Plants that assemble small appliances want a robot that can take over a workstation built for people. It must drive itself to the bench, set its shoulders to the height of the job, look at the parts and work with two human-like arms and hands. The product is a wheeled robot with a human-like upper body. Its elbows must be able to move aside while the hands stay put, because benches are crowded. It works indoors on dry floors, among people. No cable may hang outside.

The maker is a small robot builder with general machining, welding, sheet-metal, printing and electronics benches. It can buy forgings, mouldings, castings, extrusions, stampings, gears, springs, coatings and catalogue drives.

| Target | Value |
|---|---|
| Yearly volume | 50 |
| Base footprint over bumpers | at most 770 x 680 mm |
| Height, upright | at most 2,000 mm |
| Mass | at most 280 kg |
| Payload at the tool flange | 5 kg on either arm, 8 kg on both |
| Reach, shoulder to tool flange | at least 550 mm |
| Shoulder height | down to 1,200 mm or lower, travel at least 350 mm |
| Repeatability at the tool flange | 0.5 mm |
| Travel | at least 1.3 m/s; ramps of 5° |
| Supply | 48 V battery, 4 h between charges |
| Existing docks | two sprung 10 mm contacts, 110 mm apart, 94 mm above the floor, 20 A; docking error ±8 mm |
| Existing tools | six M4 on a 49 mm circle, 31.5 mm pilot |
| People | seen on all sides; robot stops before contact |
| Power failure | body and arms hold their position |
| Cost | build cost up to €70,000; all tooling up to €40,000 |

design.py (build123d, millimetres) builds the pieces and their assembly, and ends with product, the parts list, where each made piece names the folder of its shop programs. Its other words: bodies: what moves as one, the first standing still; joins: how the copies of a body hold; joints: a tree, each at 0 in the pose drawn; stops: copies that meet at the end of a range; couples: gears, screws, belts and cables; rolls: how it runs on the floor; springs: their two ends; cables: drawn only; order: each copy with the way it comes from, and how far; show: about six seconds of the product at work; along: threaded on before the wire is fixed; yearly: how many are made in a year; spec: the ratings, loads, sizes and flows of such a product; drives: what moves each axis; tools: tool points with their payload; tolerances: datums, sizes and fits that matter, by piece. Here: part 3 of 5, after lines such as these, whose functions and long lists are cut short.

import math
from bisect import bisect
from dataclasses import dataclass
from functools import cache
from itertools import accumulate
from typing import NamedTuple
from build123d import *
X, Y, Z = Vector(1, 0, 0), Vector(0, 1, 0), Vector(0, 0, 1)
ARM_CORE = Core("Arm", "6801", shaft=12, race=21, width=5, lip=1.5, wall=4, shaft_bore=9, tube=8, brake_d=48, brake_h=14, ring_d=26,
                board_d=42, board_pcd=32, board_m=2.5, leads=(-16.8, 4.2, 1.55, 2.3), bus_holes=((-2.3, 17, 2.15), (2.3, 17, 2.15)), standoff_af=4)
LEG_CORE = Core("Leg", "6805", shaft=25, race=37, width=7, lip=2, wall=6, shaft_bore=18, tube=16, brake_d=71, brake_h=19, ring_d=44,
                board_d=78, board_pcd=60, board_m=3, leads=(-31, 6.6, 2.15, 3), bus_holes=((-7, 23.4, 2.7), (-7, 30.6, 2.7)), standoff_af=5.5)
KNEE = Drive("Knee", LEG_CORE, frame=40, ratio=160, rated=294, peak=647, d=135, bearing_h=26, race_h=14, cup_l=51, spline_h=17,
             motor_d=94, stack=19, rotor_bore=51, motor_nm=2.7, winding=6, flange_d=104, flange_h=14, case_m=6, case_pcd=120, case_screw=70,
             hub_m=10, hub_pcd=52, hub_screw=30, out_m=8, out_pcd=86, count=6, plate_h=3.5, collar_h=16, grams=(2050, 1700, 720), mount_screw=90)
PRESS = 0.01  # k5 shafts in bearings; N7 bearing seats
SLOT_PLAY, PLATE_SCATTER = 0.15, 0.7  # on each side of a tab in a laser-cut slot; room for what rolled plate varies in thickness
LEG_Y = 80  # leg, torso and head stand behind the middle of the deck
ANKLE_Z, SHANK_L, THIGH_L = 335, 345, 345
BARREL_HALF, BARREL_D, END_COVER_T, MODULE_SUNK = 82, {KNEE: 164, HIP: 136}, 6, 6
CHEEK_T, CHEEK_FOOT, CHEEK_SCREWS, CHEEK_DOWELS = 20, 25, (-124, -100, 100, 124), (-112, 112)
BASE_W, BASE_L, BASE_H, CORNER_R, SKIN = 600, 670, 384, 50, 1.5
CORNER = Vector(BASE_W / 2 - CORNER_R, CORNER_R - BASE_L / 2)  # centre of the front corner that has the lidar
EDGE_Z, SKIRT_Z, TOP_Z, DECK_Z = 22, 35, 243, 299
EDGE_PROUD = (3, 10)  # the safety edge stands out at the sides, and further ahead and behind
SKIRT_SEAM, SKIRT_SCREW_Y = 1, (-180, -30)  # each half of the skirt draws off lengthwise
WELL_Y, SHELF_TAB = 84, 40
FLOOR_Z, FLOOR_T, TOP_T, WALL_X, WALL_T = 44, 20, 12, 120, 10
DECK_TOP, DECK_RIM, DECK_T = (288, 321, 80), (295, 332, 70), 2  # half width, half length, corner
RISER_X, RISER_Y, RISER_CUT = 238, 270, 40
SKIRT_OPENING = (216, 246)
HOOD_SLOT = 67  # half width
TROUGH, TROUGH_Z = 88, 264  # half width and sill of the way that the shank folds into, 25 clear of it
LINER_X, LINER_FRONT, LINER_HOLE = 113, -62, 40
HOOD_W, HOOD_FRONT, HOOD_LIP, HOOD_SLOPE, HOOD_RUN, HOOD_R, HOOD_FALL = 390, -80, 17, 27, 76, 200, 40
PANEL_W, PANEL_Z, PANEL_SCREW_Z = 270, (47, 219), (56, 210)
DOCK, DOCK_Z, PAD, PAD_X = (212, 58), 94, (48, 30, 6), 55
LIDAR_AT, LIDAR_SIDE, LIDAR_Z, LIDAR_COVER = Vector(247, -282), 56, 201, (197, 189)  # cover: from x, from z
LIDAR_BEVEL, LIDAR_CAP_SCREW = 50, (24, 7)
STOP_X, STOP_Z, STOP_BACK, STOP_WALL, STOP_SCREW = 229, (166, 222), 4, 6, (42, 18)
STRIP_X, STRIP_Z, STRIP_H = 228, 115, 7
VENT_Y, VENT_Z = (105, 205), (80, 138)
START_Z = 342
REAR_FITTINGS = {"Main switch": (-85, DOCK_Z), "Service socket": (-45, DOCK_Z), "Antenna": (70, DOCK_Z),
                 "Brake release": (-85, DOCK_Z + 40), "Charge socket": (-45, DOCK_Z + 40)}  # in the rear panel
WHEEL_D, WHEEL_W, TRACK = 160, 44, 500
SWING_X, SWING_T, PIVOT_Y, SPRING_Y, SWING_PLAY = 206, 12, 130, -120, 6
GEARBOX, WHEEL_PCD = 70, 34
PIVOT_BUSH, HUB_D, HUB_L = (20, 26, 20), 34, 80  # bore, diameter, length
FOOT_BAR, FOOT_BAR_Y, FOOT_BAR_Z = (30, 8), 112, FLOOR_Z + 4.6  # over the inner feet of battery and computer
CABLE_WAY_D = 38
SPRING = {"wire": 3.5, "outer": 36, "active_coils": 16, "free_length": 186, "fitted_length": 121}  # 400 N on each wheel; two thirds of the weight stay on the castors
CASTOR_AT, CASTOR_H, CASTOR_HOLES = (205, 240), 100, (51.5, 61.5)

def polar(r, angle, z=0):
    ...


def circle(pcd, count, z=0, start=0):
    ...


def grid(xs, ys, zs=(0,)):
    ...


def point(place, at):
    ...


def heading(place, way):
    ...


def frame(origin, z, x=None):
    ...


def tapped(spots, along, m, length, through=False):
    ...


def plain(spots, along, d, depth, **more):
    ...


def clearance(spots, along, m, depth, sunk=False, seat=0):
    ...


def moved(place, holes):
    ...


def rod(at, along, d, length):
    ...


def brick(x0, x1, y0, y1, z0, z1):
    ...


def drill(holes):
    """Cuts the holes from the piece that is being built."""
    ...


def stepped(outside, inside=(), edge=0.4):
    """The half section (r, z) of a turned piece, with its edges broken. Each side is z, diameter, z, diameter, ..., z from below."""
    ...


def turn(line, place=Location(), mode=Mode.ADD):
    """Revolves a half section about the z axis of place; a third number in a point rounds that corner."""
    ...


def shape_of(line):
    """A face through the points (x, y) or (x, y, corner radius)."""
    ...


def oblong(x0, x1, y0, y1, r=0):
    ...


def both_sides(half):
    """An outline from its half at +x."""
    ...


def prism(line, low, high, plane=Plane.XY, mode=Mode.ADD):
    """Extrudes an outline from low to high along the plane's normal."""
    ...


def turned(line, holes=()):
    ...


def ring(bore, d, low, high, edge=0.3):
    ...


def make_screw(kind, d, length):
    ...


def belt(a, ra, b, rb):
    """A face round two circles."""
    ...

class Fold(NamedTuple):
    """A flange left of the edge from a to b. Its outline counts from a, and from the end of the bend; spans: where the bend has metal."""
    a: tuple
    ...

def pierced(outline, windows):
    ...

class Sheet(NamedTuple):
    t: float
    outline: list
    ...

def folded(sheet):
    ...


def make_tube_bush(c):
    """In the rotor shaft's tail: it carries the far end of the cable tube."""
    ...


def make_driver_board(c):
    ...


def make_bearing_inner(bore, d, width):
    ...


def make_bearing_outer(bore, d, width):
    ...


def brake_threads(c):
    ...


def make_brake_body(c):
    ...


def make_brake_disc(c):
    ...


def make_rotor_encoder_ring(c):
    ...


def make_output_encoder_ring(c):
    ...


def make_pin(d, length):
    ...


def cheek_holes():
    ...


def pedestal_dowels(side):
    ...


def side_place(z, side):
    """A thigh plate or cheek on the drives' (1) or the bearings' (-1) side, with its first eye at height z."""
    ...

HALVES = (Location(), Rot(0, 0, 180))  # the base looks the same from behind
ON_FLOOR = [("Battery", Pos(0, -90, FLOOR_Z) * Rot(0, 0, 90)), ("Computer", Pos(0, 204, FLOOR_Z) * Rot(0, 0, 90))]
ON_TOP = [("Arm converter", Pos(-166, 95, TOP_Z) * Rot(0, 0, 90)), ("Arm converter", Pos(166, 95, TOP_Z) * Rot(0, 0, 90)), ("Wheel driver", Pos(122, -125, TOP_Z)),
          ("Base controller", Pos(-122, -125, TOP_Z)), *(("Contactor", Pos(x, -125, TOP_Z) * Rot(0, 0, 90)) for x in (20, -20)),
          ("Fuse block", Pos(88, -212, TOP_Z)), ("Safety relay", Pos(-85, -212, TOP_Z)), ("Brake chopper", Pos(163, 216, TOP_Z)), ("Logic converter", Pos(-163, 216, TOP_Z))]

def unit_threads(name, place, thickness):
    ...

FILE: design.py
def plan_outline(inset):
    return oblong(inset - BASE_W / 2, BASE_W / 2 - inset, inset - BASE_L / 2, BASE_L / 2 - inset, CORNER_R - inset)


def half_turn(line):
    return [(-p[0], -p[1], *p[2:]) for p in line]


# ---------------------------------------------------------------- chassis

CASTOR_SPOTS = grid((-CASTOR_AT[0], CASTOR_AT[0]), (-CASTOR_AT[1], CASTOR_AT[1]))
WALL_END = BASE_L / 2 - SKIN - 0.2
CABLE_WAYS = {"front": Vector(0, -200), "right": Vector(-178, -40), "left": Vector(178, -40)}


def floor_plate():
    """The wheel wells are open at the sides, so that each drive draws off its pivot; the walls' tabs stand in their roots."""
    threads = [h for name, place in ON_FLOOR for h in unit_threads(name, Pos(0, 0, FLOOR_T - FLOOR_Z) * place, FLOOR_T)]
    _, front, rear, _ = plan_outline(4)
    side = [front, (front[0], -WELL_Y, 5), (WALL_X, -WELL_Y), (WALL_X, WELL_Y), (rear[0], WELL_Y, 5), rear]
    return Sheet(FLOOR_T, both_sides(side), threads + plain(CASTOR_SPOTS, Z, 142, FLOOR_T))


def wall_place(side):
    return frame((side * (WALL_X + WALL_T / 2) - WALL_T / 2, 0, 0), X, Y)


TOP_SCREW_Y = (-258, -62, 235)


def chassis_wall():
    top, mid = TOP_Z - TOP_T, WALL_T / 2
    holes = [*tapped(grid(TOP_SCREW_Y, [top], [mid]), -Y, 6, 16), *clearance([Vector(PIVOT_Y, WHEEL_D / 2)], Z, 12, WALL_T),
             *(h for end in (-1, 1) for h in tapped(grid([end * WALL_END], PANEL_SCREW_Z, [mid]), X * -end, 3, 8))]
    tab = WELL_Y - SLOT_PLAY
    slots = [oblong(y - wide / 2 - SLOT_PLAY, y + wide / 2 + SLOT_PLAY, z - SLOT_PLAY, z + high + SLOT_PLAY)
             for y, z, wide, high in ((FOOT_BAR_Y, FOOT_BAR_Z, *FOOT_BAR), *((end * CASTOR_AT[1], CASTOR_H, SHELF_TAB, WALL_T) for end in (-1, 1)))]
    return Sheet(WALL_T, both_sides([(tab, FLOOR_Z - FLOOR_T + 5, 2), (tab, FLOOR_Z), (WALL_END, FLOOR_Z), (WALL_END, top)]), holes,
                 [oblong(end * 255, end * 305, 150, 205, 12) for end in (-1, 1)] + slots)


def castor_spots(z):
    return grid((-CASTOR_HOLES[0] / 2, CASTOR_HOLES[0] / 2), (-CASTOR_HOLES[1] / 2, CASTOR_HOLES[1] / 2), [z])


def castor_shelf():
    root = WALL_X + WALL_T - CASTOR_AT[0]
    tab = [(root, SHELF_TAB / 2), (root - WALL_T + 1, SHELF_TAB / 2, 1), (root - WALL_T + 1, -SHELF_TAB / 2, 1), (root, -SHELF_TAB / 2)]
    return Sheet(WALL_T, [(root, -60), (42, -46, 8), (42, 46, 8), (root, 60), *tab], tapped(castor_spots(0), Z, 8, WALL_T, through=True))


def top_screws():
    return clearance(grid((-WALL_X - WALL_T / 2, WALL_X + WALL_T / 2), TOP_SCREW_Y, [TOP_Z]), -Z, 6, TOP_T, sunk=True)


def spring_screws():
    return clearance(grid((-SWING_X - SWING_T / 2, SWING_X + SWING_T / 2), [SPRING_Y], [TOP_Z]), -Z, 6, TOP_T, sunk=True)


def mount_screws():
    return clearance([Vector(181, -312, TOP_Z), Vector(277, -216, TOP_Z)], -Z, 4, TOP_T, sunk=True)


def skirt_spots(z):
    return grid((-225, 225), (-190, 190), [z])


def skirt_screws():
    """Those of the front half; the holes are wide, for the scatter of the bends."""
    return [h for side in (-1, 1) for h in plain(grid([side * BASE_W / 2], SKIRT_SCREW_Y, [TOP_Z - TOP_T / 2]), X * -side, 5.5, SKIN)]


def top_plate():
    w, l = BASE_W / 2 - SKIN, BASE_L / 2 - 6
    front = [(-w, -222, 4), (-187, -222, 10), (-187, -l, 4), (198, -l, 4), (198, -233, 2), (w, -233, 4)]
    holes = [*top_screws(), *spring_screws(), *(h for half in HALVES for h in moved(half, mount_screws())), *tapped(skirt_spots(TOP_Z), -Z, 4, TOP_T, through=True),
             *(h for name, place in ON_TOP for h in unit_threads(name, place, TOP_T)), *plain([at + Z * TOP_Z for at in CABLE_WAYS.values()], -Z, CABLE_WAY_D, TOP_T),
             *tapped([point(side_place(ANKLE_Z, side), h.at) - Z * CHEEK_FOOT for side in (-1, 1) for h in cheek_holes()], -Z, 10, TOP_T, through=True),
             *pedestal_dowels(1), *pedestal_dowels(-1), *(t for half in HALVES for h in moved(half, skirt_screws()) for t in tapped([h.at + h.along * SKIN], h.along, 4, 10))]
    return Sheet(TOP_T, front + half_turn(front), moved(Pos(0, 0, TOP_T - TOP_Z), holes))


def make_floor_plate():
    return folded(floor_plate())


def make_chassis_wall():
    return folded(chassis_wall())


def make_castor_shelf():
    return folded(castor_shelf())


def make_top_plate():
    return folded(top_plate())


SPRING_Z = TOP_Z - TOP_T - 5 - SPRING["fitted_length"]
SWING_NOSE, SWING_TAB, GUIDE_D = SPRING_Y - 22, 14, 25


def swing_drop(y):
    return (PIVOT_Y - y) * math.sin(math.radians(SWING_PLAY))


SWING_COS = math.cos(math.radians(SWING_PLAY))


def gearbox_spots(z):
    return grid((-27, 27), (-27, 27), [z])


def swing_arm():
    """From the side, about the wheel's axle. Its nose stops on the floor plate, its tab on the spring's guide."""
    seat, sole = SPRING_Z - WHEEL_D / 2, (FLOOR_Z + swing_drop(SWING_NOSE) - WHEEL_D / 2) / SWING_COS
    back, front = SPRING_Y + GUIDE_D / 2, SPRING_Y - GUIDE_D / 2
    outline = [(SWING_NOSE, sole), (-70, sole, 20), (-45, -40, 10), (45, -40, 10), (75, -25, 20), (PIVOT_Y + 25, -25, 22), (PIVOT_Y + 25, 25, 22), (45, 40, 10), (-45, 40, 10),
               (-75, seat, 20), (back, seat), (back, seat + SWING_TAB, 3), (front, seat + SWING_TAB, 3), (front, seat), (SWING_NOSE, seat, 2)]
    return Sheet(SWING_T, outline, [*plain([Vector()], Z, 52, SWING_T), *clearance(gearbox_spots(0), Z, 6, SWING_T), *plain([X * PIVOT_Y], Z, HUB_D + 0.2, SWING_T)])


def make_swing_arm():
    return folded(swing_arm())


PIVOT_L = SWING_X + SWING_T - WALL_X - WALL_T + 0.1


def swing_hub():
    """Welded into the arm; its two bushes take the wheel's side forces."""
    return stepped((0, HUB_D, HUB_L), (0, PIVOT_BUSH[1], HUB_L), 0.5), []


def make_swing_hub():
    return turned(*swing_hub())


def swing_pivot():
    line = stepped((0, 40, PIVOT_L - HUB_L - 0.2, PIVOT_BUSH[0] - 0.05, PIVOT_L), edge=0.5)
    return line, tapped([Vector()], Z, 12, 24) + tapped([Z * PIVOT_L], -Z, 8, 18)


def make_swing_pivot():
    return turned(*swing_pivot())


def spring_guide():
    tab = WHEEL_D / 2 + (SPRING_Z + SWING_TAB - 3 - WHEEL_D / 2) * SWING_COS + swing_drop(SPRING_Y - GUIDE_D / 2 + 3) + 3  # its rounded corner, at full bump
    reach = TOP_Z - TOP_T - tab
    return stepped((0, SPRING["outer"] + 1, 5, GUIDE_D, round(reach, 1)), edge=1), tapped([Vector()], Z, 6, 16)


def make_spring_guide():
    return turned(*spring_guide())


def make_wheel_spring():
    return ring(SPRING["outer"] - 2 * SPRING["wire"], SPRING["outer"], 0, SPRING["fitted_length"], 0)


def gearbox_threads():
    return tapped(gearbox_spots(0), -Z, 6, 12)


WHEEL_SEAT = TRACK / 2 - SWING_X - 5


def wheel_threads():
    return tapped(circle(WHEEL_PCD, 4, WHEEL_SEAT), -Z, 6, 12)


def make_wheel_gearmotor():
    with BuildPart() as case:
        prism(oblong(-GEARBOX / 2, GEARBOX / 2, -GEARBOX / 2, GEARBOX / 2, 5), -GEARBOX, 0)
        prism(oblong(-30, 30, -GEARBOX / 2 - 30, 30 - GEARBOX / 2, 8), 20, 178, Plane((0, 0, 0), x_dir=polar(1, 135), z_dir=polar(1, 45)))
        drill(gearbox_threads() + plain([Vector()], -Z, 48.1, 12))
    return case.part


def make_wheel_gearmotor_flange():
    return turned(stepped((-11.9, 48, WHEEL_SEAT, 19.95, WHEEL_SEAT + 4)), wheel_threads())


def wheel_holes():
    return clearance(circle(WHEEL_PCD, 4, 5), -Z, 6, 10)


def make_drive_wheel():
    r, w = WHEEL_D / 2, WHEEL_W / 2
    return turned([(10, -5), (r - 20, -5), (r - 18, -w), (r, -w, 5), (r, w, 5), (r - 18, w), (r - 20, 5), (10, 5)], wheel_holes())


def castor_holes():
    return plain(castor_spots(-2.5), Z, 8.2, 2.5)


# ---------------------------------------------------------------- skirt

FRONT = frame((0, SKIN - BASE_L / 2, 0), -Y, X)  # the inside of the front; its y is the height
SKIRT_R = CORNER_R - SKIN


def skirt_half():
    """The front with both its corners and half of each side."""
    x, side, end = CORNER.X, -CORNER.Y, -CORNER.Y - SKIRT_SEAM / 2
    strip, lidar = (STRIP_Z - STRIP_H / 2, STRIP_Z + STRIP_H / 2), LIDAR_COVER[1]

    def notch(span, edge, depth):
        return [(edge, span[0]), (depth, span[0]), (depth, span[1]), (edge, span[1])]

    outline = [(x, SKIRT_Z), *notch(strip, x, STRIP_X), (x, lidar), LIDAR_COVER, (LIDAR_COVER[0], TOP_Z), (-x, TOP_Z),
               *notch(STOP_Z, -x, -STOP_X)[::-1], *notch(strip, -x, -STRIP_X)[::-1], (-x, SKIRT_Z)]
    lidar_side = [(0, SKIRT_Z), *notch(strip, 0, x - STRIP_X), (0, lidar), (x - LIDAR_COVER[0], lidar), (x - LIDAR_COVER[0], TOP_Z), (end, TOP_Z), (end, SKIRT_Z)]
    stop_side = [(0, SKIRT_Z), *notch(strip, 0, x - STRIP_X), *notch(STOP_Z, 0, x - STOP_X), (0, TOP_Z), (end, TOP_Z), (end, SKIRT_Z)]
    vent = oblong(VENT_Z[0] - SKIRT_Z, VENT_Z[1] - SKIRT_Z, side - VENT_Y[1], side - VENT_Y[0], 4)
    folds = [Fold((x, lidar), (x, SKIRT_Z), -90, SKIRT_R, [(lidar - z, v) for v, z in lidar_side], ((0, lidar - strip[1]), (lidar - strip[0], lidar - SKIRT_Z))),
             Fold((-x, SKIRT_Z), (-x, TOP_Z), -90, SKIRT_R, [(z - SKIRT_Z, v) for v, z in stop_side],
                  tuple((a - SKIRT_Z, b - SKIRT_Z) for a, b in ((SKIRT_Z, strip[0]), (strip[1], STOP_Z[0]), (STOP_Z[1], TOP_Z))), [vent])]
    return Sheet(SKIN, outline, moved(FRONT.inverse(), skirt_screws()), [oblong(-PANEL_W / 2 - 1, PANEL_W / 2 + 1, PANEL_Z[0] - 1, PANEL_Z[1] + 1, 2)], folds)


def lidar_square(play):
    return [tuple(LIDAR_AT + polar((LIDAR_SIDE / 2 + play) * math.sqrt(2), a))[:2] + (4,) for a in (0, 90, 180, 270)]


def lidar_seam(gap):
    """Where the skirt's top ends at a lidar's corner; the cap begins a gap further on."""
    x, y = LIDAR_COVER[0] + gap, CORNER.X + CORNER.Y - LIDAR_COVER[0] - gap
    return [(x, -BASE_L / 2), (x, y - LIDAR_BEVEL), (x + LIDAR_BEVEL, y), (BASE_W / 2, y)]


def skirt_top():
    (x, y), front = SKIRT_OPENING, [plan_outline(0)[0], *lidar_seam(0)]
    return Sheet(SKIN, front + half_turn(front), clearance(skirt_spots(SKIN), -Z, 4, SKIN), [oblong(-x, x, -y, y, 30)])


def lidar_cap_holes():
    along, inset = LIDAR_CAP_SCREW
    (x, front), *_, (side, y) = lidar_seam(along)
    return clearance([Vector(x, front + inset, SKIN), Vector(side - inset, y, SKIN)], -Z, 2.9, SKIN)


def lidar_cap():
    """A fork round the lidar, open behind it."""
    first, near, far, last = lidar_seam(0.7)
    side, _, _, front = lidar_square(1)
    backs = [(near[0] + reach, near[1] + reach) for reach in ((p[0] + p[1] - sum(near)) / 2 for p in (side, front))]
    return Sheet(SKIN, [first, plan_outline(0)[1], last, far, backs[0], side, front, backs[1], near], lidar_cap_holes())


def make_lidar_cap():
    return folded(lidar_cap())


RISER = frame((0, SKIN - RISER_Y, 0), -Y, X)
HANGER_Y, HANGER_Z = 170, DECK_Z - 12


def riser_holes():
    return clearance(grid([-RISER_X], (-HANGER_Y, HANGER_Y), [HANGER_Z]), X, 5, SKIN)


def riser(trough):
    """The white wall in the lidar gap, which carries the deck: one end and one side."""
    low, high, bend = TOP_Z + SKIN, BASE_H - DECK_T, 2 * SKIN
    left, right = bend - RISER_X, RISER_X - RISER_CUT - 1
    gap = [(TROUGH, high), (TROUGH, TROUGH_Z, 5), (-TROUGH, TROUGH_Z, 5), (-TROUGH, high)] * trough
    folds = [Fold((left, low), (left, high), -90, SKIN, oblong(0, high - low, 0, 2 * RISER_Y - RISER_CUT - bend - 0.5)),
             Fold((right, high), (right, low), -45, SKIN, oblong(0, high - low, 0, RISER_CUT * math.sqrt(2) - 2.5))]
    return Sheet(SKIN, [(left, low), (right, low), (right, high), *gap, (left, high)], moved(RISER.inverse(), riser_holes()) + plain([Y * (START_Z - 6)], Z, 16, SKIN) * (not trough), (), folds)


LINER = frame((0, LINER_FRONT, 0), -Y, X)
LINER_EYE = frame((-LINER_X - SKIN, LEG_Y, ANKLE_Z), -X)
LINER_H = BASE_H - DECK_T - 0.5 - TOP_Z


def liner_side(start):
    """Height and run, from y = start to the rear riser."""
    step, run = SKIRT_OPENING[1] - 0.5 - start, RISER_Y - SKIN - start
    return [(0, 0), (LINER_H, 0), (LINER_H, run), (SKIN, run), (SKIN, step), (0, step)]


def trough_liner():
    """Front and one side of a wall round the pedestal, from the top plate to the deck: it shuts the shank's way off from the power bay."""
    x0, x1, start = SKIN - LINER_X, LINER_X + SKIN, LINER_FRONT + SKIN
    eye = Pos(ANKLE_Z - TOP_Z, LEG_Y - start) * Face(Wire.make_circle(LINER_HOLE / 2))
    return Sheet(SKIN, oblong(x0, x1, TOP_Z, TOP_Z + LINER_H), folds=[Fold((x0, TOP_Z), (x0, TOP_Z + LINER_H), -90, SKIN, liner_side(start), (), [eye])])


def trough_side():
    return Sheet(SKIN, liner_side(LINER_FRONT))


def make_trough_side():
    return folded(trough_side())


def make_trough_liner():
    return folded(trough_liner())


def panel_holes():
    return clearance(grid((-WALL_X - WALL_T / 2, WALL_X + WALL_T / 2), PANEL_SCREW_Z, [SKIN]), -Z, 3, SKIN)


def eye_spots(z):
    return [Vector(-12, -12, z), Vector(12, 12, z)]


def rear_eye_holes():
    return moved(Pos(0, DOCK_Z), clearance(eye_spots(SKIN), -Z, 3, SKIN))


def end_panel(front):
    outline = oblong(-PANEL_W / 2, PANEL_W / 2, *PANEL_Z, 2)
    if front:
        return Sheet(SKIN, outline, panel_holes(), [oblong(7 - DOCK[0] / 2, DOCK[0] / 2 - 7, DOCK_Z - 23, DOCK_Z + 23, 10)])
    return Sheet(SKIN, outline, panel_holes() + rear_eye_holes() + plain([Y * DOCK_Z], Z, 25, SKIN) + plain(map(Vector, REAR_FITTINGS.values()), Z, 22.3, SKIN),
                 [oblong(-90 if z > 155 else -20, 90, z, z + 6, 2) for z in range(135, 200, 13)])


def lidar_cover_holes():
    inset, heights = LIDAR_COVER[0] + 8, (LIDAR_COVER[1] + 9, TOP_Z - 9)
    return (clearance(grid([inset], [-BASE_L / 2], heights), Y, 2.9, SKIN) + clearance(grid([BASE_W / 2], [CORNER.Y + CORNER.X - inset], heights), -X, 2.9, SKIN))


def lidar_cover():
    left, low = LIDAR_COVER[0] + 0.7, LIDAR_COVER[1] + 0.7
    fold = Fold((CORNER.X, TOP_Z - 0.3), (CORNER.X, low), -90, SKIRT_R, oblong(0, TOP_Z - 0.3 - low, 0, CORNER.X - left))
    return Sheet(SKIN, oblong(left, CORNER.X, low, TOP_Z - 0.3), moved(FRONT.inverse(), lidar_cover_holes()), (), [fold])


def make_skirt_half():
    return folded(skirt_half())


def make_skirt_top():
    return folded(skirt_top())


def make_riser(trough):
    return folded(riser(trough))


def make_end_panel(front):
    return folded(end_panel(front))


def make_lidar_cover():
    return folded(lidar_cover())


def lidar_spots(z):
    return [LIDAR_AT + Vector(x, 0, z) for x in (-22, 22)]


def lidar_holes():
    return clearance(lidar_spots(LIDAR_Z - 4), Z, 3, 4)


def insert_holes():
    return plain([h.at - Z * TOP_T for h in mount_screws()], -Z, 5, 10)

def make_lidar_mount():
    with BuildPart() as mount:
        x, y = LIDAR_COVER[0] + 2, CORNER.X + CORNER.Y - LIDAR_COVER[0] - 2
        prism([(x, -BASE_L / 2), (x + 48, -BASE_L / 2), (BASE_W / 2, y - 48), (BASE_W / 2, y), (x + 66, y), (x, y - 66)], LIDAR_Z - 4, LIDAR_Z)
        add([brick(x, x + 11, -BASE_L / 2, y - 72, LIDAR_Z - 7, TOP_Z - 4), brick(x + 72, BASE_W / 2, y - 11, y, LIDAR_Z - 7, TOP_Z - 4)])
        prism(plan_outline(SKIN), 0, TOP_Z, mode=Mode.INTERSECT)
        for h, way in zip(insert_holes(), (X, -Y)):
            prism(belt(tuple(h.at)[:2], 5.5, tuple(h.at + way * 22)[:2], 5.5), h.at.Z - 13, h.at.Z)
        posts = moved(Pos(0, 0, TOP_Z), lidar_cap_holes())
        add([rod(h.at - Z * SKIN, -Z, 8, TOP_Z - LIDAR_Z + 1) for h in posts])
        drill([*lidar_holes(), *insert_holes(), *(h._replace(d=2.3, depth=11) for h in lidar_cover_holes() + posts), *plain([LIDAR_AT + Z * LIDAR_Z], -Z, 20, 4)])
    return mount.part


def lidar_threads():
    return tapped(lidar_spots(LIDAR_Z), Z, 3, 8)


def make_lidar():
    with BuildPart() as lidar:
        prism(lidar_square(0), LIDAR_Z, TOP_Z + 5)
        turn([(0, TOP_Z), (23, TOP_Z), (23, TOP_Z + 9), (21, TOP_Z + 10), (20, TOP_Z + 43, 5), (0, TOP_Z + 43)], Pos(LIDAR_AT))
        for at in circle(LIDAR_SIDE + 10, 4, TOP_Z + 5):  # the screws of its lid
            turn([(0, 0), (2.8, 0), (2.6, 0.7), (1.2, 1.6), (1, 0.5), (0, 0.5)], Pos(LIDAR_AT + at))
        drill(lidar_threads())
    return lidar.part


STOP_PLACE = frame(Vector(-CORNER.X, CORNER.Y, sum(STOP_Z) / 2) + polar(STOP_BACK, 225), polar(1, 225), polar(1, 315))
STOP_HALF = ((CORNER.X - STOP_X + SKIRT_R) / math.sqrt(2), (STOP_Z[1] - STOP_Z[0]) / 2)


def stop_plate_holes():
    return clearance(grid(*((-size, size) for size in STOP_SCREW), [SKIN]), -Z, 2.2, SKIN)


def stop_plate():
    """It carries the button, which so comes out to the front."""
    half, high = (size - 0.7 for size in STOP_HALF)
    return Sheet(SKIN, oblong(-half, half, -high, high, 2), stop_plate_holes() + plain([Vector()], Z, 22.3, SKIN))  # IEC 60947-5-1 panel hole


def make_stop_plate():
    return folded(stop_plate())


def make_stop_recess():
    (half, high), seat = STOP_HALF, STOP_PLACE * Pos(0, 0, -SKIN)
    with BuildPart() as recess:
        add(seat * brick(-half - 5, half + 5, -high - 5, high + 5, -STOP_WALL, 60))
        prism(plan_outline(SKIN + 0.1), 0, TOP_Z, mode=Mode.INTERSECT)
        add([seat * brick(-half, half, -high, high, 0, 60), seat * brick(-22, 22, -18, 18, -STOP_WALL, 0)], mode=Mode.SUBTRACT)
        drill(moved(seat, [h._replace(d=1.7, depth=STOP_WALL + 2) for h in stop_plate_holes()]))
    return recess.part


def make_light_strip():
    with BuildPart() as strip:
        for out, inner, high, start in ((-1.2, -0.05, STRIP_H + 2, STRIP_X - 2), (-0.5, SKIN, STRIP_H - 0.4, STRIP_X + 2)):
            band = pierced(plan_outline(out), [plan_outline(inner)]) & shape_of(oblong(start, BASE_W, -BASE_L, CORNER.Y + CORNER.X - start))
            prism(band, STRIP_Z - high / 2, STRIP_Z + high / 2)
    return strip.part


VENT_PLACE = frame((BASE_W / 2, sum(VENT_Y) / 2, sum(VENT_Z) / 2), X, Y)


def make_side_vent():
    w, h = (VENT_Y[1] - VENT_Y[0]) / 2, (VENT_Z[1] - VENT_Z[0]) / 2
    with BuildPart() as vent:
        prism(oblong(-w - 3, w + 3, -h - 3, h + 3, 6), 0.05, 1.5)
        prism(oblong(0.3 - w, w - 0.3, 0.3 - h, h - 0.3, 4), -5.5, 1)
        with BuildSketch(), GridLocations(0, 8, 1, 6):
            SlotOverall(2 * w - 12, 4)
        extrude(amount=6, both=True, mode=Mode.SUBTRACT)
    return vent.part


def pad_holes():
    return clearance([Vector(-18, 10, PAD[2]), Vector(18, -10, PAD[2])], -Z, 2.9, PAD[2])


def charging_pad():
    return Sheet(PAD[2], oblong(-PAD[0] / 2, PAD[0] / 2, -PAD[1] / 2, PAD[1] / 2, 3), pad_holes())


def make_charging_pad():
    return folded(charging_pad())


PAD_PLACES, EYE_DEPTH, EYE_KEY = [Pos(x, 0, -7) for x in (-PAD_X, PAD_X)], 22, Vector(0, 15)


def dock_eye_holes():
    return clearance(eye_spots(-EYE_DEPTH - 3), Z, 3, 3)


def make_dock_plate():
    w, h = DOCK[0] / 2, DOCK[1] / 2
    with BuildPart() as dock:
        prism(oblong(-w, w, -h, h, 22), 0.05, 2)
        prism(oblong(7.3 - w, w - 7.3, -22.7, 22.7, 10), -15, 1)
        add(brick(-20, 20, -20, 20, -EYE_DEPTH - 3, -14))
        for place in PAD_PLACES:
            for z, wide in ((place.position.Z, PAD[0] + 6), (2, PAD[0] + 24)):
                with BuildSketch(Plane.XY.offset(z)), Locations((place.position.X, 0)):
                    Rectangle(wide, PAD[1] + 8)
            loft(mode=Mode.SUBTRACT)
            drill(moved(place, [h._replace(d=2.3, depth=15) for h in pad_holes()] + plain([Vector()], -Z, 10, 9)))
        prism(oblong(-17.3, 17.3, -17.3, 17.3), -EYE_DEPTH, 3, mode=Mode.SUBTRACT)
        drill(dock_eye_holes() + plain([Z * -EYE_DEPTH], -Z, 12, 4) + plain([EYE_KEY + Z * 2], -Z, 12.6, 8.5, sink=17))
    return dock.part


def eye_threads():
    return tapped(eye_spots(0), -Z, 3, EYE_DEPTH, through=True)


def make_base_camera():
    with BuildPart() as camera:
        prism(oblong(-17, 17, -17, 17, 3), -EYE_DEPTH, 0)
        add(rod(EYE_KEY, -Z, 12, 6))
        turn([(0, 0), (12, 0), (12, 3), (9.5, 3), (9, 1.5), (5, 1.5), (0, 2.5)])
        drill(eye_threads())
    return camera.part


def make_safety_edge():
    """Round one end of the floor plate, from well to well."""
    w, l = BASE_W / 2 + EDGE_PROUD[0], BASE_L / 2 + EDGE_PROUD[1]
    with BuildPart() as edge:
        prism(oblong(-w, w, -l, l, CORNER_R + EDGE_PROUD[1]), EDGE_Z, SKIRT_Z - 0.3)
        fillet(edge.faces().sort_by(Axis.Z)[0].edges(), 4)
        fillet(edge.faces().sort_by(Axis.Z)[-1].edges(), 2)
        prism(plan_outline(3.95), 0, SKIRT_Z, mode=Mode.SUBTRACT)
        split(bisect_by=Plane.XZ.offset(WELL_Y + 6))
    return edge.part


def make_service_socket():
    with BuildPart() as socket:
        turn(stepped((-28, 22, 0, 27, 2)))
        prism(oblong(-6, 6, -4, 4), -12, 3, mode=Mode.SUBTRACT)  # RJ45
    return socket.part


def make_charge_socket():
    return turned(stepped((-28, 22, 0, 27, 2)), plain(circle(9, 3, 2), -Z, 3.5, 14))


def make_antenna():
    return turned([(0, -14), (11, -14), (11, 0), (24, 0), (23, 2.5, 2), (0, 2.5)])


# ---------------------------------------------------------------- deck

def octagon(w, l, corner):
    """Clockwise, from the rear edge's end at +x."""
    half = [(w - corner, l), (w, l - corner), (w, corner - l), (w - corner, -l)]
    return [Vector(p) for p in half + half_turn(half)]


def deck():
    """The top with eight leaning flanges; the trough parts the rear one."""
    tops, rims = ([Vector(TROUGH, sizes[1]), *octagon(*sizes), Vector(-TROUGH, sizes[1])] for sizes in (DECK_TOP, DECK_RIM))
    outline, folds, relief = [], [], 3
    for a, b, c, d in zip(tops, tops[1:], rims, rims[1:]):
        along = (b - a).normalized()
        out = Z.cross(along)
        lean = math.atan2(BASE_H - DECK_Z, (c - a).dot(out))
        setback = 2 * DECK_T * math.tan(lean / 2)
        first, last = (0 if abs(p.X) == TROUGH else relief for p in (a, b))
        start, end, run = a + along * first - out * setback, b - along * last - out * setback, (BASE_H - DECK_Z) / math.sin(lean) - setback
        length, gaps = (end - start).length, [bool(first), bool(last)]
        flange = [(0, 0), (length, 0), (length + last - gaps[1], 4), ((d - start).dot(along) - gaps[1], run), ((c - start).dot(along) + gaps[0], run), (gaps[0] - first, 4)]
        outline += [tuple(start)[:2], tuple(end)[:2]]
        folds.append(Fold(*outline[-2:], -math.degrees(lean), DECK_T, flange))
    wide = BARREL_HALF + CHEEK_T + 20
    opening = [(-TROUGH, LEG_Y + 100, 5), (-wide, LEG_Y + 100, 5), (-wide, LEG_Y - 100, 5)]
    holes = [*moved(DECK_PLACE.inverse(), hood_screws()), *moved(DECK_PLACE.inverse() * START_PLACE, plain([Vector()], -Z, 22.25, DECK_T))]
    return Sheet(DECK_T, outline + both_sides(opening), holes, (), folds)


DECK_PLACE = Pos(0, 0, BASE_H - DECK_T)
DECK_LEAN = (DECK_RIM[1] - DECK_TOP[1]) / (BASE_H - DECK_Z)
START_PLACE = frame((0, -DECK_TOP[1] - DECK_LEAN * (BASE_H - START_Z), START_Z), (0, -1, DECK_LEAN), X)
HANGER = (10, 20, BASE_H - DECK_T - HANGER_Z + 10)


def make_deck():
    return folded(deck())


def hanger_holes():
    return tapped([Vector(-HANGER[0] / 2, 0, 10)], X, 5, HANGER[0], through=True)


def make_deck_hanger():
    with BuildPart() as hanger:
        Box(*HANGER, align=(Align.CENTER, Align.CENTER, Align.MIN))
        drill(hanger_holes())
    return hanger.part


HOOD_PLACE = Pos(0, HOOD_FRONT + 2, BASE_H + HOOD_LIP - SKIN) * Rot(HOOD_SLOPE, 0, 0)
HOOD_TAIL = HOOD_PLACE * Pos(0, HOOD_RUN, -HOOD_R) * Rot(-HOOD_SLOPE - HOOD_FALL, 0, 0) * Pos(0, 0, HOOD_R)
HOOD_TAIL_L = (HOOD_TAIL.position.Z - BASE_H - 0.3) / math.sin(math.radians(HOOD_FALL))
HOOD_END_T, HOOD_FOOT, HOOD_RELIEF = 10, 15, 2


def pedestal_hood():
    w, slot = HOOD_W / 2, HOOD_RUN - 4
    lip = point(HOOD_PLACE, Z * -SKIN).Z - BASE_H - 0.3
    tails = [Fold((a, HOOD_RUN), (b, HOOD_RUN), -HOOD_SLOPE - HOOD_FALL, HOOD_R, oblong(0, b - a, 0, HOOD_TAIL_L)) for a, b in ((-w, -HOOD_SLOT), (HOOD_SLOT, w))]
    front = [(0, 0), (HOOD_W, 0), *((w + x, y) for x, y in both_sides([(w, lip), (w - HOOD_FOOT, lip), (w - HOOD_FOOT, lip - HOOD_RELIEF)]))]  # it stands on its two ends
    return Sheet(SKIN, both_sides([(w, 0), (w, HOOD_RUN), (HOOD_SLOT, HOOD_RUN), (HOOD_SLOT, slot)]), (), (), [Fold((w, 0), (-w, 0), HOOD_SLOPE - 90, SKIN, front), *tails])


def make_pedestal_hood():
    return folded(pedestal_hood())


def hood_screws():
    return clearance(grid((HOOD_END_T / 2 - HOOD_W / 2, HOOD_W / 2 - HOOD_END_T / 2), (-30, 190), [BASE_H - DECK_T]), Z, 4.2, DECK_T)


def hood_wall():
    nose, crown = point(HOOD_PLACE, (0, 0.5, -0.1)), point(HOOD_PLACE, (0, HOOD_RUN + (HOOD_R - 0.1) * math.tan(math.radians(HOOD_SLOPE + HOOD_FALL) / 2), -0.1))
    tail = point(HOOD_TAIL, (0, HOOD_TAIL_L - 3, -0.1))
    prism([(nose.Y, BASE_H), (tail.Y, BASE_H), (tail.Y, tail.Z), (crown.Y, crown.Z, HOOD_R - 0.1), (nose.Y, nose.Z)], -HOOD_END_T / 2, HOOD_END_T / 2, Plane.YZ)


def make_hood_end():
    with BuildPart() as end:
        hood_wall()
        drill(plain([Vector(0, h.at.Y, BASE_H) for h in hood_screws()[:2]], Z, 3.3, 16))
    return end.part


def make_slot_wall():
    """Lines a side of the hood's slot down to the ankle's barrel: the shank passes a smooth face, and no finger gets under the sheet's edge."""
    with BuildPart() as wall:
        hood_wall()
        add(rod((-HOOD_END_T, LEG_Y, ANKLE_Z), X, BARREL_D[KNEE] + 8, 2 * HOOD_END_T), mode=Mode.SUBTRACT)
    return wall.part


# ---------------------------------------------------------------- catalogue units: castor, stop button, start button

SWIVEL_CASTOR_PLATE_D = 75  # wheel diameter
SWIVEL_CASTOR_PLATE_W = 25  # tread width
SWIVEL_CASTOR_PLATE_H = 100  # total height, floor to plate top
SWIVEL_CASTOR_PLATE_PL = 77  # plate length
SWIVEL_CASTOR_PLATE_PW = 67  # plate width
SWIVEL_CASTOR_PLATE_PT = 2.5  # plate thickness
SWIVEL_CASTOR_PLATE_HX = 61.5  # bolt holes apart, along the plate's length
SWIVEL_CASTOR_PLATE_HY = 51.5  # bolt holes apart, along its width
SWIVEL_CASTOR_PLATE_HOLE = 8.2  # bolt hole
SWIVEL_CASTOR_PLATE_OFF = 30  # axle behind the swivel axis
SWIVEL_CASTOR_PLATE_HUB = 32  # hub length, between the fork's legs
SWIVEL_CASTOR_PLATE_AXLE = 8  # axle bolt
SWIVEL_CASTOR_PLATE_T = 2.5  # fork sheet thickness
SWIVEL_CASTOR_PLATE_RACE = 50  # diameter of the swivel bearing
SWIVEL_CASTOR_PLATE_RH = 9  # height of the swivel bearing


def make_swivel_castor_plate_plate():
    with BuildPart() as plate:
        with Locations((0, 0, -SWIVEL_CASTOR_PLATE_PT / 2)):
            Box(SWIVEL_CASTOR_PLATE_PL, SWIVEL_CASTOR_PLATE_PW, SWIVEL_CASTOR_PLATE_PT)
        fillet(plate.edges().filter_by(Axis.Z), 2.5 * SWIVEL_CASTOR_PLATE_PT)
        with GridLocations(SWIVEL_CASTOR_PLATE_HX, SWIVEL_CASTOR_PLATE_HY, 2, 2):
            Hole(SWIVEL_CASTOR_PLATE_HOLE / 2)
        with Locations((0, 0, -SWIVEL_CASTOR_PLATE_PT)):  # upper ball race
            Cone(0.36 * SWIVEL_CASTOR_PLATE_RACE, 0.46 * SWIVEL_CASTOR_PLATE_RACE, 0.45 * SWIVEL_CASTOR_PLATE_RH, rotation=(180, 0, 0), align=(Align.CENTER, Align.CENTER, Align.MIN))
        floor = SWIVEL_CASTOR_PLATE_PT + SWIVEL_CASTOR_PLATE_RH + SWIVEL_CASTOR_PLATE_T
        with Locations((0, 0, -floor / 2 - 0.2)):  # king pin, riveted under the fork
            Cylinder(SWIVEL_CASTOR_PLATE_AXLE / 2 + 1, floor + 0.4 - SWIVEL_CASTOR_PLATE_PT)
        with Locations((0, 0, -floor - 0.2)):
            Cone(0.8 * SWIVEL_CASTOR_PLATE_AXLE + 1, 0.6 * SWIVEL_CASTOR_PLATE_AXLE, 0.3 * SWIVEL_CASTOR_PLATE_AXLE, rotation=(180, 0, 0), align=(Align.CENTER, Align.CENTER, Align.MIN))
        Cylinder(0.8 * SWIVEL_CASTOR_PLATE_AXLE, SWIVEL_CASTOR_PLATE_PT, mode=Mode.SUBTRACT)  # the pin's head lies sunk in the plate
    return plate.part


def make_swivel_castor_plate_fork():
    top, axle = -SWIVEL_CASTOR_PLATE_PT - SWIVEL_CASTOR_PLATE_RH, SWIVEL_CASTOR_PLATE_D / 2 - SWIVEL_CASTOR_PLATE_H
    with BuildPart() as fork:
        with BuildSketch(Plane.YZ):  # bent sheet: a crown and two legs
            with Locations((0, top - SWIVEL_CASTOR_PLATE_H)):
                RectangleRounded(SWIVEL_CASTOR_PLATE_HUB + 2 * SWIVEL_CASTOR_PLATE_T, 2 * SWIVEL_CASTOR_PLATE_H, 2.5 * SWIVEL_CASTOR_PLATE_T)
                RectangleRounded(SWIVEL_CASTOR_PLATE_HUB, 2 * SWIVEL_CASTOR_PLATE_H - 2 * SWIVEL_CASTOR_PLATE_T, 1.5 * SWIVEL_CASTOR_PLATE_T, mode=Mode.SUBTRACT)
        extrude(amount=2 * SWIVEL_CASTOR_PLATE_D, both=True)
        with BuildSketch(Plane.XZ):  # outline from the side
            with Locations((-SWIVEL_CASTOR_PLATE_OFF, axle)):
                Circle(1.3 * SWIVEL_CASTOR_PLATE_AXLE)
            with Locations((0, top - SWIVEL_CASTOR_PLATE_RH / 2)):
                Rectangle(SWIVEL_CASTOR_PLATE_RACE, SWIVEL_CASTOR_PLATE_RH)
            make_hull()
        extrude(amount=SWIVEL_CASTOR_PLATE_D, both=True, mode=Mode.INTERSECT)
        with Locations((0, 0, top)):  # lower ball race
            Cone(SWIVEL_CASTOR_PLATE_RACE / 2, 0.46 * SWIVEL_CASTOR_PLATE_RACE, 0.5 * SWIVEL_CASTOR_PLATE_RH, align=(Align.CENTER, Align.CENTER, Align.MIN))
        with Locations((0, 0, top)):
            Cylinder(SWIVEL_CASTOR_PLATE_AXLE / 2 + 1.1, 3 * SWIVEL_CASTOR_PLATE_RH, mode=Mode.SUBTRACT)
        with Locations(Location((-SWIVEL_CASTOR_PLATE_OFF, 0, axle), (90, 0, 0))):
            Cylinder(SWIVEL_CASTOR_PLATE_AXLE / 2, SWIVEL_CASTOR_PLATE_HUB + 2 * SWIVEL_CASTOR_PLATE_T + 1.6 * SWIVEL_CASTOR_PLATE_AXLE)
        for side in (-1, 1):  # bolt head and nut
            with BuildSketch(Plane((-SWIVEL_CASTOR_PLATE_OFF, side * (SWIVEL_CASTOR_PLATE_HUB / 2 + SWIVEL_CASTOR_PLATE_T), axle), (1, 0, 0), (0, side, 0))):
                RegularPolygon(0.8 * SWIVEL_CASTOR_PLATE_AXLE, 6, major_radius=False)
            extrude(amount=0.65 * SWIVEL_CASTOR_PLATE_AXLE)
    return fork.part


def make_swivel_castor_plate_wheel():
    with BuildPart() as wheel:
        with Locations(Location((-SWIVEL_CASTOR_PLATE_OFF, 0, SWIVEL_CASTOR_PLATE_D / 2 - SWIVEL_CASTOR_PLATE_H), (90, 0, 0))):
            Cylinder(SWIVEL_CASTOR_PLATE_D / 2, SWIVEL_CASTOR_PLATE_W)
        fillet(wheel.edges().filter_by(GeomType.CIRCLE), 0.16 * SWIVEL_CASTOR_PLATE_W)
        for side in (-1, 1):
            with Locations(Location((-SWIVEL_CASTOR_PLATE_OFF, side * SWIVEL_CASTOR_PLATE_W / 2, SWIVEL_CASTOR_PLATE_D / 2 - SWIVEL_CASTOR_PLATE_H), (90, 0, 0))):
                Cylinder(0.38 * SWIVEL_CASTOR_PLATE_D, 0.06 * SWIVEL_CASTOR_PLATE_W, mode=Mode.SUBTRACT)  # the rim lies in from the tread
                Cylinder(0.33 * SWIVEL_CASTOR_PLATE_D, 0.6 * SWIVEL_CASTOR_PLATE_W, mode=Mode.SUBTRACT)
        with Locations(Location((-SWIVEL_CASTOR_PLATE_OFF, 0, SWIVEL_CASTOR_PLATE_D / 2 - SWIVEL_CASTOR_PLATE_H), (90, 0, 0))):
            Cylinder(0.9 * SWIVEL_CASTOR_PLATE_AXLE + 2, SWIVEL_CASTOR_PLATE_HUB - 0.4)
            Cylinder(SWIVEL_CASTOR_PLATE_AXLE / 2 + 0.1, 2 * SWIVEL_CASTOR_PLATE_HUB, mode=Mode.SUBTRACT)
    return wheel.part


EMERGENCY_STOP_D = 22  # threaded body in the hole
EMERGENCY_STOP_COLLAR = 29.5  # collar diameter
EMERGENCY_STOP_COLLAR_H = 11  # collar height
EMERGENCY_STOP_HEAD = 40  # mushroom head diameter
EMERGENCY_STOP_HEAD_H = 19  # head height
EMERGENCY_STOP_RISE = 39  # head's top above the panel, without a key
EMERGENCY_STOP_TRAVEL = 5  # travel to the latch
EMERGENCY_STOP_KEY_D = 0  # lock barrel in the head, 0 for twist release
EMERGENCY_STOP_PANEL = 2  # panel thickness that it is drawn for
EMERGENCY_STOP_MAX_PANEL = 5  # thickest panel
EMERGENCY_STOP_NUT = 29  # fixing ring diameter
EMERGENCY_STOP_NUT_H = 6  # fixing ring height
EMERGENCY_STOP_DEEP = 47  # depth behind the panel's front, without solder tabs
EMERGENCY_STOP_BLOCK_W = 10  # width of one contact block
EMERGENCY_STOP_BLOCK_L = 38  # length of the contact blocks
EMERGENCY_STOP_BLOCKS = 2  # contact blocks side by side
EMERGENCY_STOP_SCREW = 5.5  # head of a terminal screw, turned from behind (0: solder tabs)
EMERGENCY_STOP_TERM_W = 0  # solder tab's width (0: screw terminals)
EMERGENCY_STOP_TERM_T = 0  # solder tab's thickness
EMERGENCY_STOP_TERM_L = 0  # solder tab's length


def make_emergency_stop_body():
    with BuildPart() as body:
        Cylinder(EMERGENCY_STOP_COLLAR / 2, EMERGENCY_STOP_COLLAR_H, align=(Align.CENTER, Align.CENTER, Align.MIN))
        fillet(body.edges().group_by(Axis.Z)[-1], 1.2)
        Cylinder(EMERGENCY_STOP_D / 2, EMERGENCY_STOP_MAX_PANEL + EMERGENCY_STOP_NUT_H + 2, rotation=(180, 0, 0), align=(Align.CENTER, Align.CENTER, Align.MIN))
        with Locations((0, 0, EMERGENCY_STOP_COLLAR_H)):
            Cylinder(0.41 * EMERGENCY_STOP_D + 0.15, 2 * EMERGENCY_STOP_TRAVEL + 2, mode=Mode.SUBTRACT)  # the head's stem slides here
    return body.part


def make_emergency_stop_head():
    with BuildPart() as head:
        with Locations((0, 0, EMERGENCY_STOP_RISE - EMERGENCY_STOP_HEAD_H / 2)):
            Cylinder(EMERGENCY_STOP_HEAD / 2, EMERGENCY_STOP_HEAD_H)
        fillet(head.edges().group_by(Axis.Z)[-1], 0.5 * EMERGENCY_STOP_HEAD_H)
        fillet(head.edges().group_by(Axis.Z)[0], 1.5)
        with Locations((0, 0, EMERGENCY_STOP_COLLAR_H - 0.8)):
            Cylinder(0.41 * EMERGENCY_STOP_D, EMERGENCY_STOP_RISE - EMERGENCY_STOP_COLLAR_H - 2, align=(Align.CENTER, Align.CENTER, Align.MIN))
        if EMERGENCY_STOP_KEY_D:
            with Locations((0, 0, EMERGENCY_STOP_RISE - 1)):
                Cylinder(EMERGENCY_STOP_KEY_D / 2, 5, align=(Align.CENTER, Align.CENTER, Align.MIN))
            with Locations((0, 0, EMERGENCY_STOP_RISE + 4)):
                Box(2, 0.55 * EMERGENCY_STOP_KEY_D, 6, mode=Mode.SUBTRACT)  # keyway
        else:
            with BuildSketch(Plane.XY.offset(EMERGENCY_STOP_RISE)):  # arrows that show the way to turn
                for a in (0, 120, 240):
                    SlotArc(CenterArc((0, 0), 0.19 * EMERGENCY_STOP_HEAD, a, 60), 0.035 * EMERGENCY_STOP_HEAD)
                    with Locations(Location((0.19 * EMERGENCY_STOP_HEAD * math.cos(math.radians(a)), 0.19 * EMERGENCY_STOP_HEAD * math.sin(math.radians(a)), 0), (0, 0, a + 30))):
                        RegularPolygon(0.07 * EMERGENCY_STOP_HEAD, 3)
            extrude(amount=-0.7, mode=Mode.SUBTRACT)
    return head.part


def make_emergency_stop_nut():
    with BuildPart() as nut:
        with Locations((0, 0, -EMERGENCY_STOP_PANEL - EMERGENCY_STOP_NUT_H / 2)):
            Cylinder(EMERGENCY_STOP_NUT / 2, EMERGENCY_STOP_NUT_H)
            with PolarLocations(EMERGENCY_STOP_NUT / 2, 12):
                Cylinder(0.05 * EMERGENCY_STOP_NUT, EMERGENCY_STOP_NUT_H, mode=Mode.SUBTRACT)
            Cylinder(EMERGENCY_STOP_D / 2, EMERGENCY_STOP_NUT_H, mode=Mode.SUBTRACT)
    return nut.part


def make_emergency_stop_contacts():
    top = -EMERGENCY_STOP_MAX_PANEL - EMERGENCY_STOP_NUT_H - 2
    with BuildPart() as contacts:
        with Locations((0, 0, top - 3)):
            Box(EMERGENCY_STOP_COLLAR, EMERGENCY_STOP_COLLAR, 6)  # coupling on the body's end
        fillet(contacts.edges().filter_by(Axis.Z), 2)
        with Locations((0, 0, (top - 6 - EMERGENCY_STOP_DEEP) / 2)):
            with GridLocations(EMERGENCY_STOP_BLOCK_W, 0, EMERGENCY_STOP_BLOCKS, 1):
                Box(EMERGENCY_STOP_BLOCK_W - 0.3, EMERGENCY_STOP_BLOCK_L, EMERGENCY_STOP_DEEP + top - 6)
        if EMERGENCY_STOP_SCREW:
            with GridLocations(EMERGENCY_STOP_BLOCK_W, EMERGENCY_STOP_BLOCK_L, EMERGENCY_STOP_BLOCKS, 2):
                with Locations((0, 0, 8 - EMERGENCY_STOP_DEEP)):
                    Box(4.5, 12, 4.5, mode=Mode.SUBTRACT)  # the wire goes in at the block's end
            with GridLocations(EMERGENCY_STOP_BLOCK_W, EMERGENCY_STOP_BLOCK_L - 10, EMERGENCY_STOP_BLOCKS, 2):
                with Locations((0, 0, -EMERGENCY_STOP_DEEP)):
                    Cylinder(EMERGENCY_STOP_SCREW / 2 + 0.5, 6, mode=Mode.SUBTRACT)
                with Locations((0, 0, 2.2 - EMERGENCY_STOP_DEEP)):
                    Cylinder(EMERGENCY_STOP_SCREW / 2, 2.4)  # terminal screw, sunk
                with Locations((0, 0, 1 - EMERGENCY_STOP_DEEP)):
                    Box(EMERGENCY_STOP_SCREW, 1, 1.6, mode=Mode.SUBTRACT)
        else:
            with Locations((0, 0, -EMERGENCY_STOP_DEEP - EMERGENCY_STOP_TERM_L / 2)):
                with GridLocations(EMERGENCY_STOP_BLOCK_W, EMERGENCY_STOP_BLOCK_L - 1.6 * EMERGENCY_STOP_TERM_W, EMERGENCY_STOP_BLOCKS, 2):
                    Box(EMERGENCY_STOP_TERM_W, EMERGENCY_STOP_TERM_T, EMERGENCY_STOP_TERM_L)
    return contacts.part


PANEL_PUSH_BUTTON_BARREL = 22  # barrel thread, major diameter
PANEL_PUSH_BUTTON_HEAD = 25  # head diameter
PANEL_PUSH_BUTTON_HEAD_H = 2.2  # head height
PANEL_PUSH_BUTTON_BUTTON = 17  # button diameter
PANEL_PUSH_BUTTON_RAISE = 0.3  # how far the button stands above the head
PANEL_PUSH_BUTTON_TRAVEL = 3  # button travel
PANEL_PUSH_BUTTON_THREAD_L = 16  # threaded length behind the panel's front
PANEL_PUSH_BUTTON_DEPTH = 30  # depth behind the panel's front, without the tabs
PANEL_PUSH_BUTTON_TABS = [[-5.5, 0], [0, 0], [5.5, 0], [0, -5.5], [0, 5.5]]  # tabs' places, x and y
PANEL_PUSH_BUTTON_TAB_L = 7  # tab length
PANEL_PUSH_BUTTON_NUT = 25  # nut across flats
PANEL_PUSH_BUTTON_PANEL = 2  # panel thickness for which the nut is drawn
PANEL_PUSH_BUTTON_RING = [19.4]  # diameter of the light ring, on lit sizes


def make_panel_push_button_body():
    with BuildPart() as body:
        with Locations((0, 0, PANEL_PUSH_BUTTON_HEAD_H / 2)):
            Cylinder(PANEL_PUSH_BUTTON_HEAD / 2, PANEL_PUSH_BUTTON_HEAD_H)
        chamfer(body.edges().sort_by(Axis.Z)[-1], 0.8)
        with Locations((0, 0, -PANEL_PUSH_BUTTON_THREAD_L / 2)):
            Cylinder(PANEL_PUSH_BUTTON_BARREL / 2, PANEL_PUSH_BUTTON_THREAD_L)
        with Locations((0, 0, -PANEL_PUSH_BUTTON_DEPTH / 2)):
            Cylinder(PANEL_PUSH_BUTTON_BARREL / 2 - 1, PANEL_PUSH_BUTTON_DEPTH)  # plastic switch block
        with Locations(*[(x, y, -PANEL_PUSH_BUTTON_DEPTH - PANEL_PUSH_BUTTON_TAB_L / 2) for x, y in PANEL_PUSH_BUTTON_TABS]):
            Box(0.5, 2.2 if PANEL_PUSH_BUTTON_BARREL < 14 else 2.8, PANEL_PUSH_BUTTON_TAB_L)
        with Locations(*[Location((x, y, -PANEL_PUSH_BUTTON_DEPTH - PANEL_PUSH_BUTTON_TAB_L + 2), (0, 90, 0)) for x, y in PANEL_PUSH_BUTTON_TABS]):
            Cylinder(0.6, 1, mode=Mode.SUBTRACT)
        for ring in PANEL_PUSH_BUTTON_RING:  # light ring round the button
            with Locations((0, 0, PANEL_PUSH_BUTTON_HEAD_H)):
                Cylinder(ring / 2, 0.5, mode=Mode.SUBTRACT)
        with Locations((0, 0, PANEL_PUSH_BUTTON_HEAD_H - 2.6 - PANEL_PUSH_BUTTON_TRAVEL)):
            Cylinder(PANEL_PUSH_BUTTON_BUTTON / 2 + 0.1, 9, align=(Align.CENTER, Align.CENTER, Align.MIN), mode=Mode.SUBTRACT)
    return body.part


def make_panel_push_button_button():
    with BuildPart() as button:
        with Locations((0, 0, PANEL_PUSH_BUTTON_HEAD_H - 2.5)):
            Cylinder(PANEL_PUSH_BUTTON_BUTTON / 2, 2.5 + PANEL_PUSH_BUTTON_RAISE, align=(Align.CENTER, Align.CENTER, Align.MIN))
        fillet(button.edges().sort_by(Axis.Z)[-1], 0.25)
    return button.part


def make_panel_push_button_nut():
    with BuildPart() as nut:
        with BuildSketch(Plane.XY.offset(-PANEL_PUSH_BUTTON_PANEL)):
            RegularPolygon(PANEL_PUSH_BUTTON_NUT / 2, 6, major_radius=False)
            Circle(PANEL_PUSH_BUTTON_BARREL / 2 + 0.04, mode=Mode.SUBTRACT)
        extrude(amount=-3)
    return nut.part


# ================================================================ parts list and assembly

PIECES, MAKERS, PLACES = {}, {}, {}
BODIES = {"base": []}
JOINS, JOINTS, COUPLES, MOTORS, CABLES, TOOLS, SPRINGS, STOPS, WHEELS = ([] for _ in range(9))
ALU, ALU_HARD, ALU_CAST, ALU_SHEET, STEEL, SHEET_STEEL = "aluminium 6061-T6", "aluminium 7075-T6", "aluminium A356", "aluminium 5052-H32", "mild steel S235", "steel DC01"
WHITE, DARK, BLACK = "#f6f6f6 paint", "#353535 paint", "#161616 plastic"
RED, BLUE, YELLOW = "red plastic", "blue plastic", "yellow plastic"
SCREW_NAMES = {"ISO4762": "Cap screw M", "ISO10642": "Countersunk screw M", "ISO7380": "Button screw M", "ISO4026": "Set screw M", "TAPPING": "Tapping screw "}


def made(name, material, finish, maker, *sizes, folder=None, **more):
    PIECES[name] = {"folder": folder or name.lower().replace(" ", "_"), "material": material, "finish": finish, **more}
    MAKERS[name] = (maker, sizes)


def bought(name, sold_as, material, finish, grams, maker, *sizes, holes=(), **more):
    given = {"material": material, "finish": finish, "grams": grams and round(grams, 1), "threads": [thread(h) for h in holes]}
    PIECES[name] = {"bought": sold_as, **{k: v for k, v in given.items() if v}, **more}
    MAKERS[name] = (maker, sizes)


def xyz(v):
    return [round(c, 5) for c in Vector(v)]


def thread(h, male=False):
    return {"male": male, "d": h.d, "pitch": h.pitch, "from": xyz(h.at), "to": xyz(h.at + h.along * h.thread)}


def copies(name):
    maker, sizes = MAKERS[name]
    piece = maker(*sizes)
    return [Compound.cast(piece.wrapped.Moved(place.wrapped)) for place in PLACES[name]]


class Bench:
    """Puts copies in their places and notes the steps. Places and ways are given in its own frame."""

    def __init__(self, place, on, steps=None):
        self.place, self.on, self.steps = place, on, [] if steps is None else steps

    def at(self, place=Location(), on=None):
        """The same work, seen from another frame or body."""
        return Bench(self.place * place, on or self.on, self.steps)

    def aside(self, place=Location(), on=None):
        """A group that is built apart."""
        return Bench(self.place * place, on or self.on)

    def copy(self, name, place=Location(), on=None):
        PLACES.setdefault(name, []).append(self.place * place)
        BODIES.setdefault(on or self.on, []).append(f"{name}-{len(PLACES[name])}")
        return f"{name}-{len(PLACES[name])}"

    def step(self, names, way=Z, travel=60, **more):
        move = {"from": xyz(heading(self.place, way)), "travel": travel} if self.steps and not more else more
        self.steps.append({"put": list(names), **move})
        return names

    def put(self, name, place=Location(), way=Z, travel=60, on=None, **joins):
        new = self.step([self.copy(name, place, on)], way, travel)[0]
        JOINS.extend([new, other, how] for how, other in joins.items())
        return new

    def unit(self, parts, place=Location(), way=Z, travel=60):
        """The parts of one bought unit, each on its body."""
        return self.step([self.copy(name, place, on) for name, on in parts], way, travel)

    def fit(self, group, name, way=Z, travel=100):
        first = not self.steps
        self.steps += [{"group": name, "steps": group.steps}, {"put": ["@" + name], **({} if first else {"from": xyz(heading(self.place, way)), "travel": travel})}]

    def screws(self, kind, d, length, holes, finish=None):
        """Cap screws are of class 12.9, countersunk ones of 10.9; in metal they get medium thread locker."""
        name = f"{SCREW_NAMES[kind]}{d}x{length}" + " black" * bool(finish)
        bought(name, f"{kind} {'M' * (kind != 'TAPPING')}{d}x{length}", None, finish, None, make_screw, kind, d, length)
        ways = {}
        for h in holes:
            ways.setdefault(tuple(xyz(-h.along)), []).append(self.copy(name, frame(h.at + h.along * (h.seat[1] if h.seat else 0), -h.along)))
        for way, names in ways.items():
            self.step(names, way, length + 12)

    def dowels(self, length, holes, proud, into):
        d = round(holes[0].d)
        name = f"Dowel {d:g}x{length}"
        bought(name, f"hardened dowel pin {d:g} m6 x {length}, steel, ISO 8734", "hardened steel, 60 HRC", "bright steel", d * d * length / 162, make_pin, d + PRESS, length)
        for h in holes:
            self.put(name, frame(h.at - h.along * proud, h.along), -h.along, length + 5, press=into)

    def joint(self, name, moves, at=(0, 0, 0), axis=Z, kind="hinge", **more):
        JOINTS.append({"name": name, "type": kind, "on": self.on, "moves": moves, "at": xyz(point(self.place, at)), "axis": xyz(heading(self.place, axis)), **more})

    def via(self, at, way, on=None):
        """A point of a cable."""
        return [on or self.on, xyz(point(self.place, at)), xyz(heading(self.place, Vector(way).normalized()))]


def cable(d, *through, finish="black rubber"):
    CABLES.append({"d": d, "finish": finish, "through": list(through)})


def two_leads(d, *through, finish=RED, terminals=()):
    """Two wires side by side in a way that is d wide; terminals: where each starts, if they start apart."""
    for k, (side, colour) in enumerate(((1, finish), (-1, "black plastic"))):
        beside = ([on, xyz(Vector(at) + Vector(way).cross(Vector(3, 2, 5)).normalized() * (side * d / 4)), way] for on, at, way in through)
        cable(d / 2, *terminals[k:k + 1], *beside, finish=colour)


def arm_bus(*through):
    """Two loose PTFE cores of 1.5 mm2 and a twisted CAN pair; together they fill a circle of 4.2."""
    for d, u, v, colour in ((2, 1, -0.3, "red plastic"), (2, -1, -0.3, "black plastic"), (1.6, 0, 1.25, "blue plastic")):
        sides = [Vector(way).cross(Vector(3, 2, 5)).normalized() for _, _, way in through]
        cable(d, *([on, xyz(Vector(at) + side * u + Vector(way).cross(side) * v), way] for (on, at, way), side in zip(through, sides)), finish=colour)


def backward(points):
    return [[on, at, [-c for c in way]] for on, at, way in points[::-1]]


def motor(joint, by, rated, peak, speed, brake=False):
    MOTORS.append({"joint": joint, "by": list(by), "rated": rated, "peak": peak, "speed": speed, "brake": brake})


# ---------------------------------------------------------------- joint modules

for c, volts, brake_nm, brake_grams in ((ARM_CORE, 24, 0.62, 130), (LEG_CORE, 48, 3.2, 400)):
    sizes = (c.shaft, c.race, c.width)
    brake = f"slim spring-applied brake {brake_nm} N m, {volts} V, flatted bore {c.shaft}, pilot {c.boss_d}, {c.brake_d} x {c.brake_h}"
    made(f"{c.name} driver board", "FR4", "green plastic", make_driver_board, c)
    bought(f"Bearing {c.bearing} inner ring", f"BEARING {c.bearing}", None, None, None, make_bearing_inner, *sizes)
    bought(f"Bearing {c.bearing} outer ring", f"BEARING {c.bearing}", None, None, None, make_bearing_outer, *sizes)
    bought(f"{c.name} brake body", brake, STEEL, "zinc steel", 0.92 * brake_grams, make_brake_body, c, holes=brake_threads(c))
    bought(f"{c.name} brake disc", brake, "steel hub with linings", "blackened steel", 0.08 * brake_grams, make_brake_disc, c)
    bought(f"{c.name} rotor encoder ring", f"reflective optical code wheel {c.ring_d} with index, bore {c.shaft}", "aluminium", "aluminium", c.ring_d ** 2 / 180, make_rotor_encoder_ring, c)
    bought(f"{c.name} output encoder ring", f"two-pole magnetic encoder ring {c.ring_d - 9}, bore {c.tube}", STEEL, "nickel", c.ring_d ** 2 / 220, make_output_encoder_ring, c)
    bought(f"{c.name} tube bush", f"dry polymer sleeve bush {c.tube} x {c.shaft_bore} x 5, for 4 m/s", "PTFE", "#303030 plastic", c.tube / 35, make_tube_bush, c)
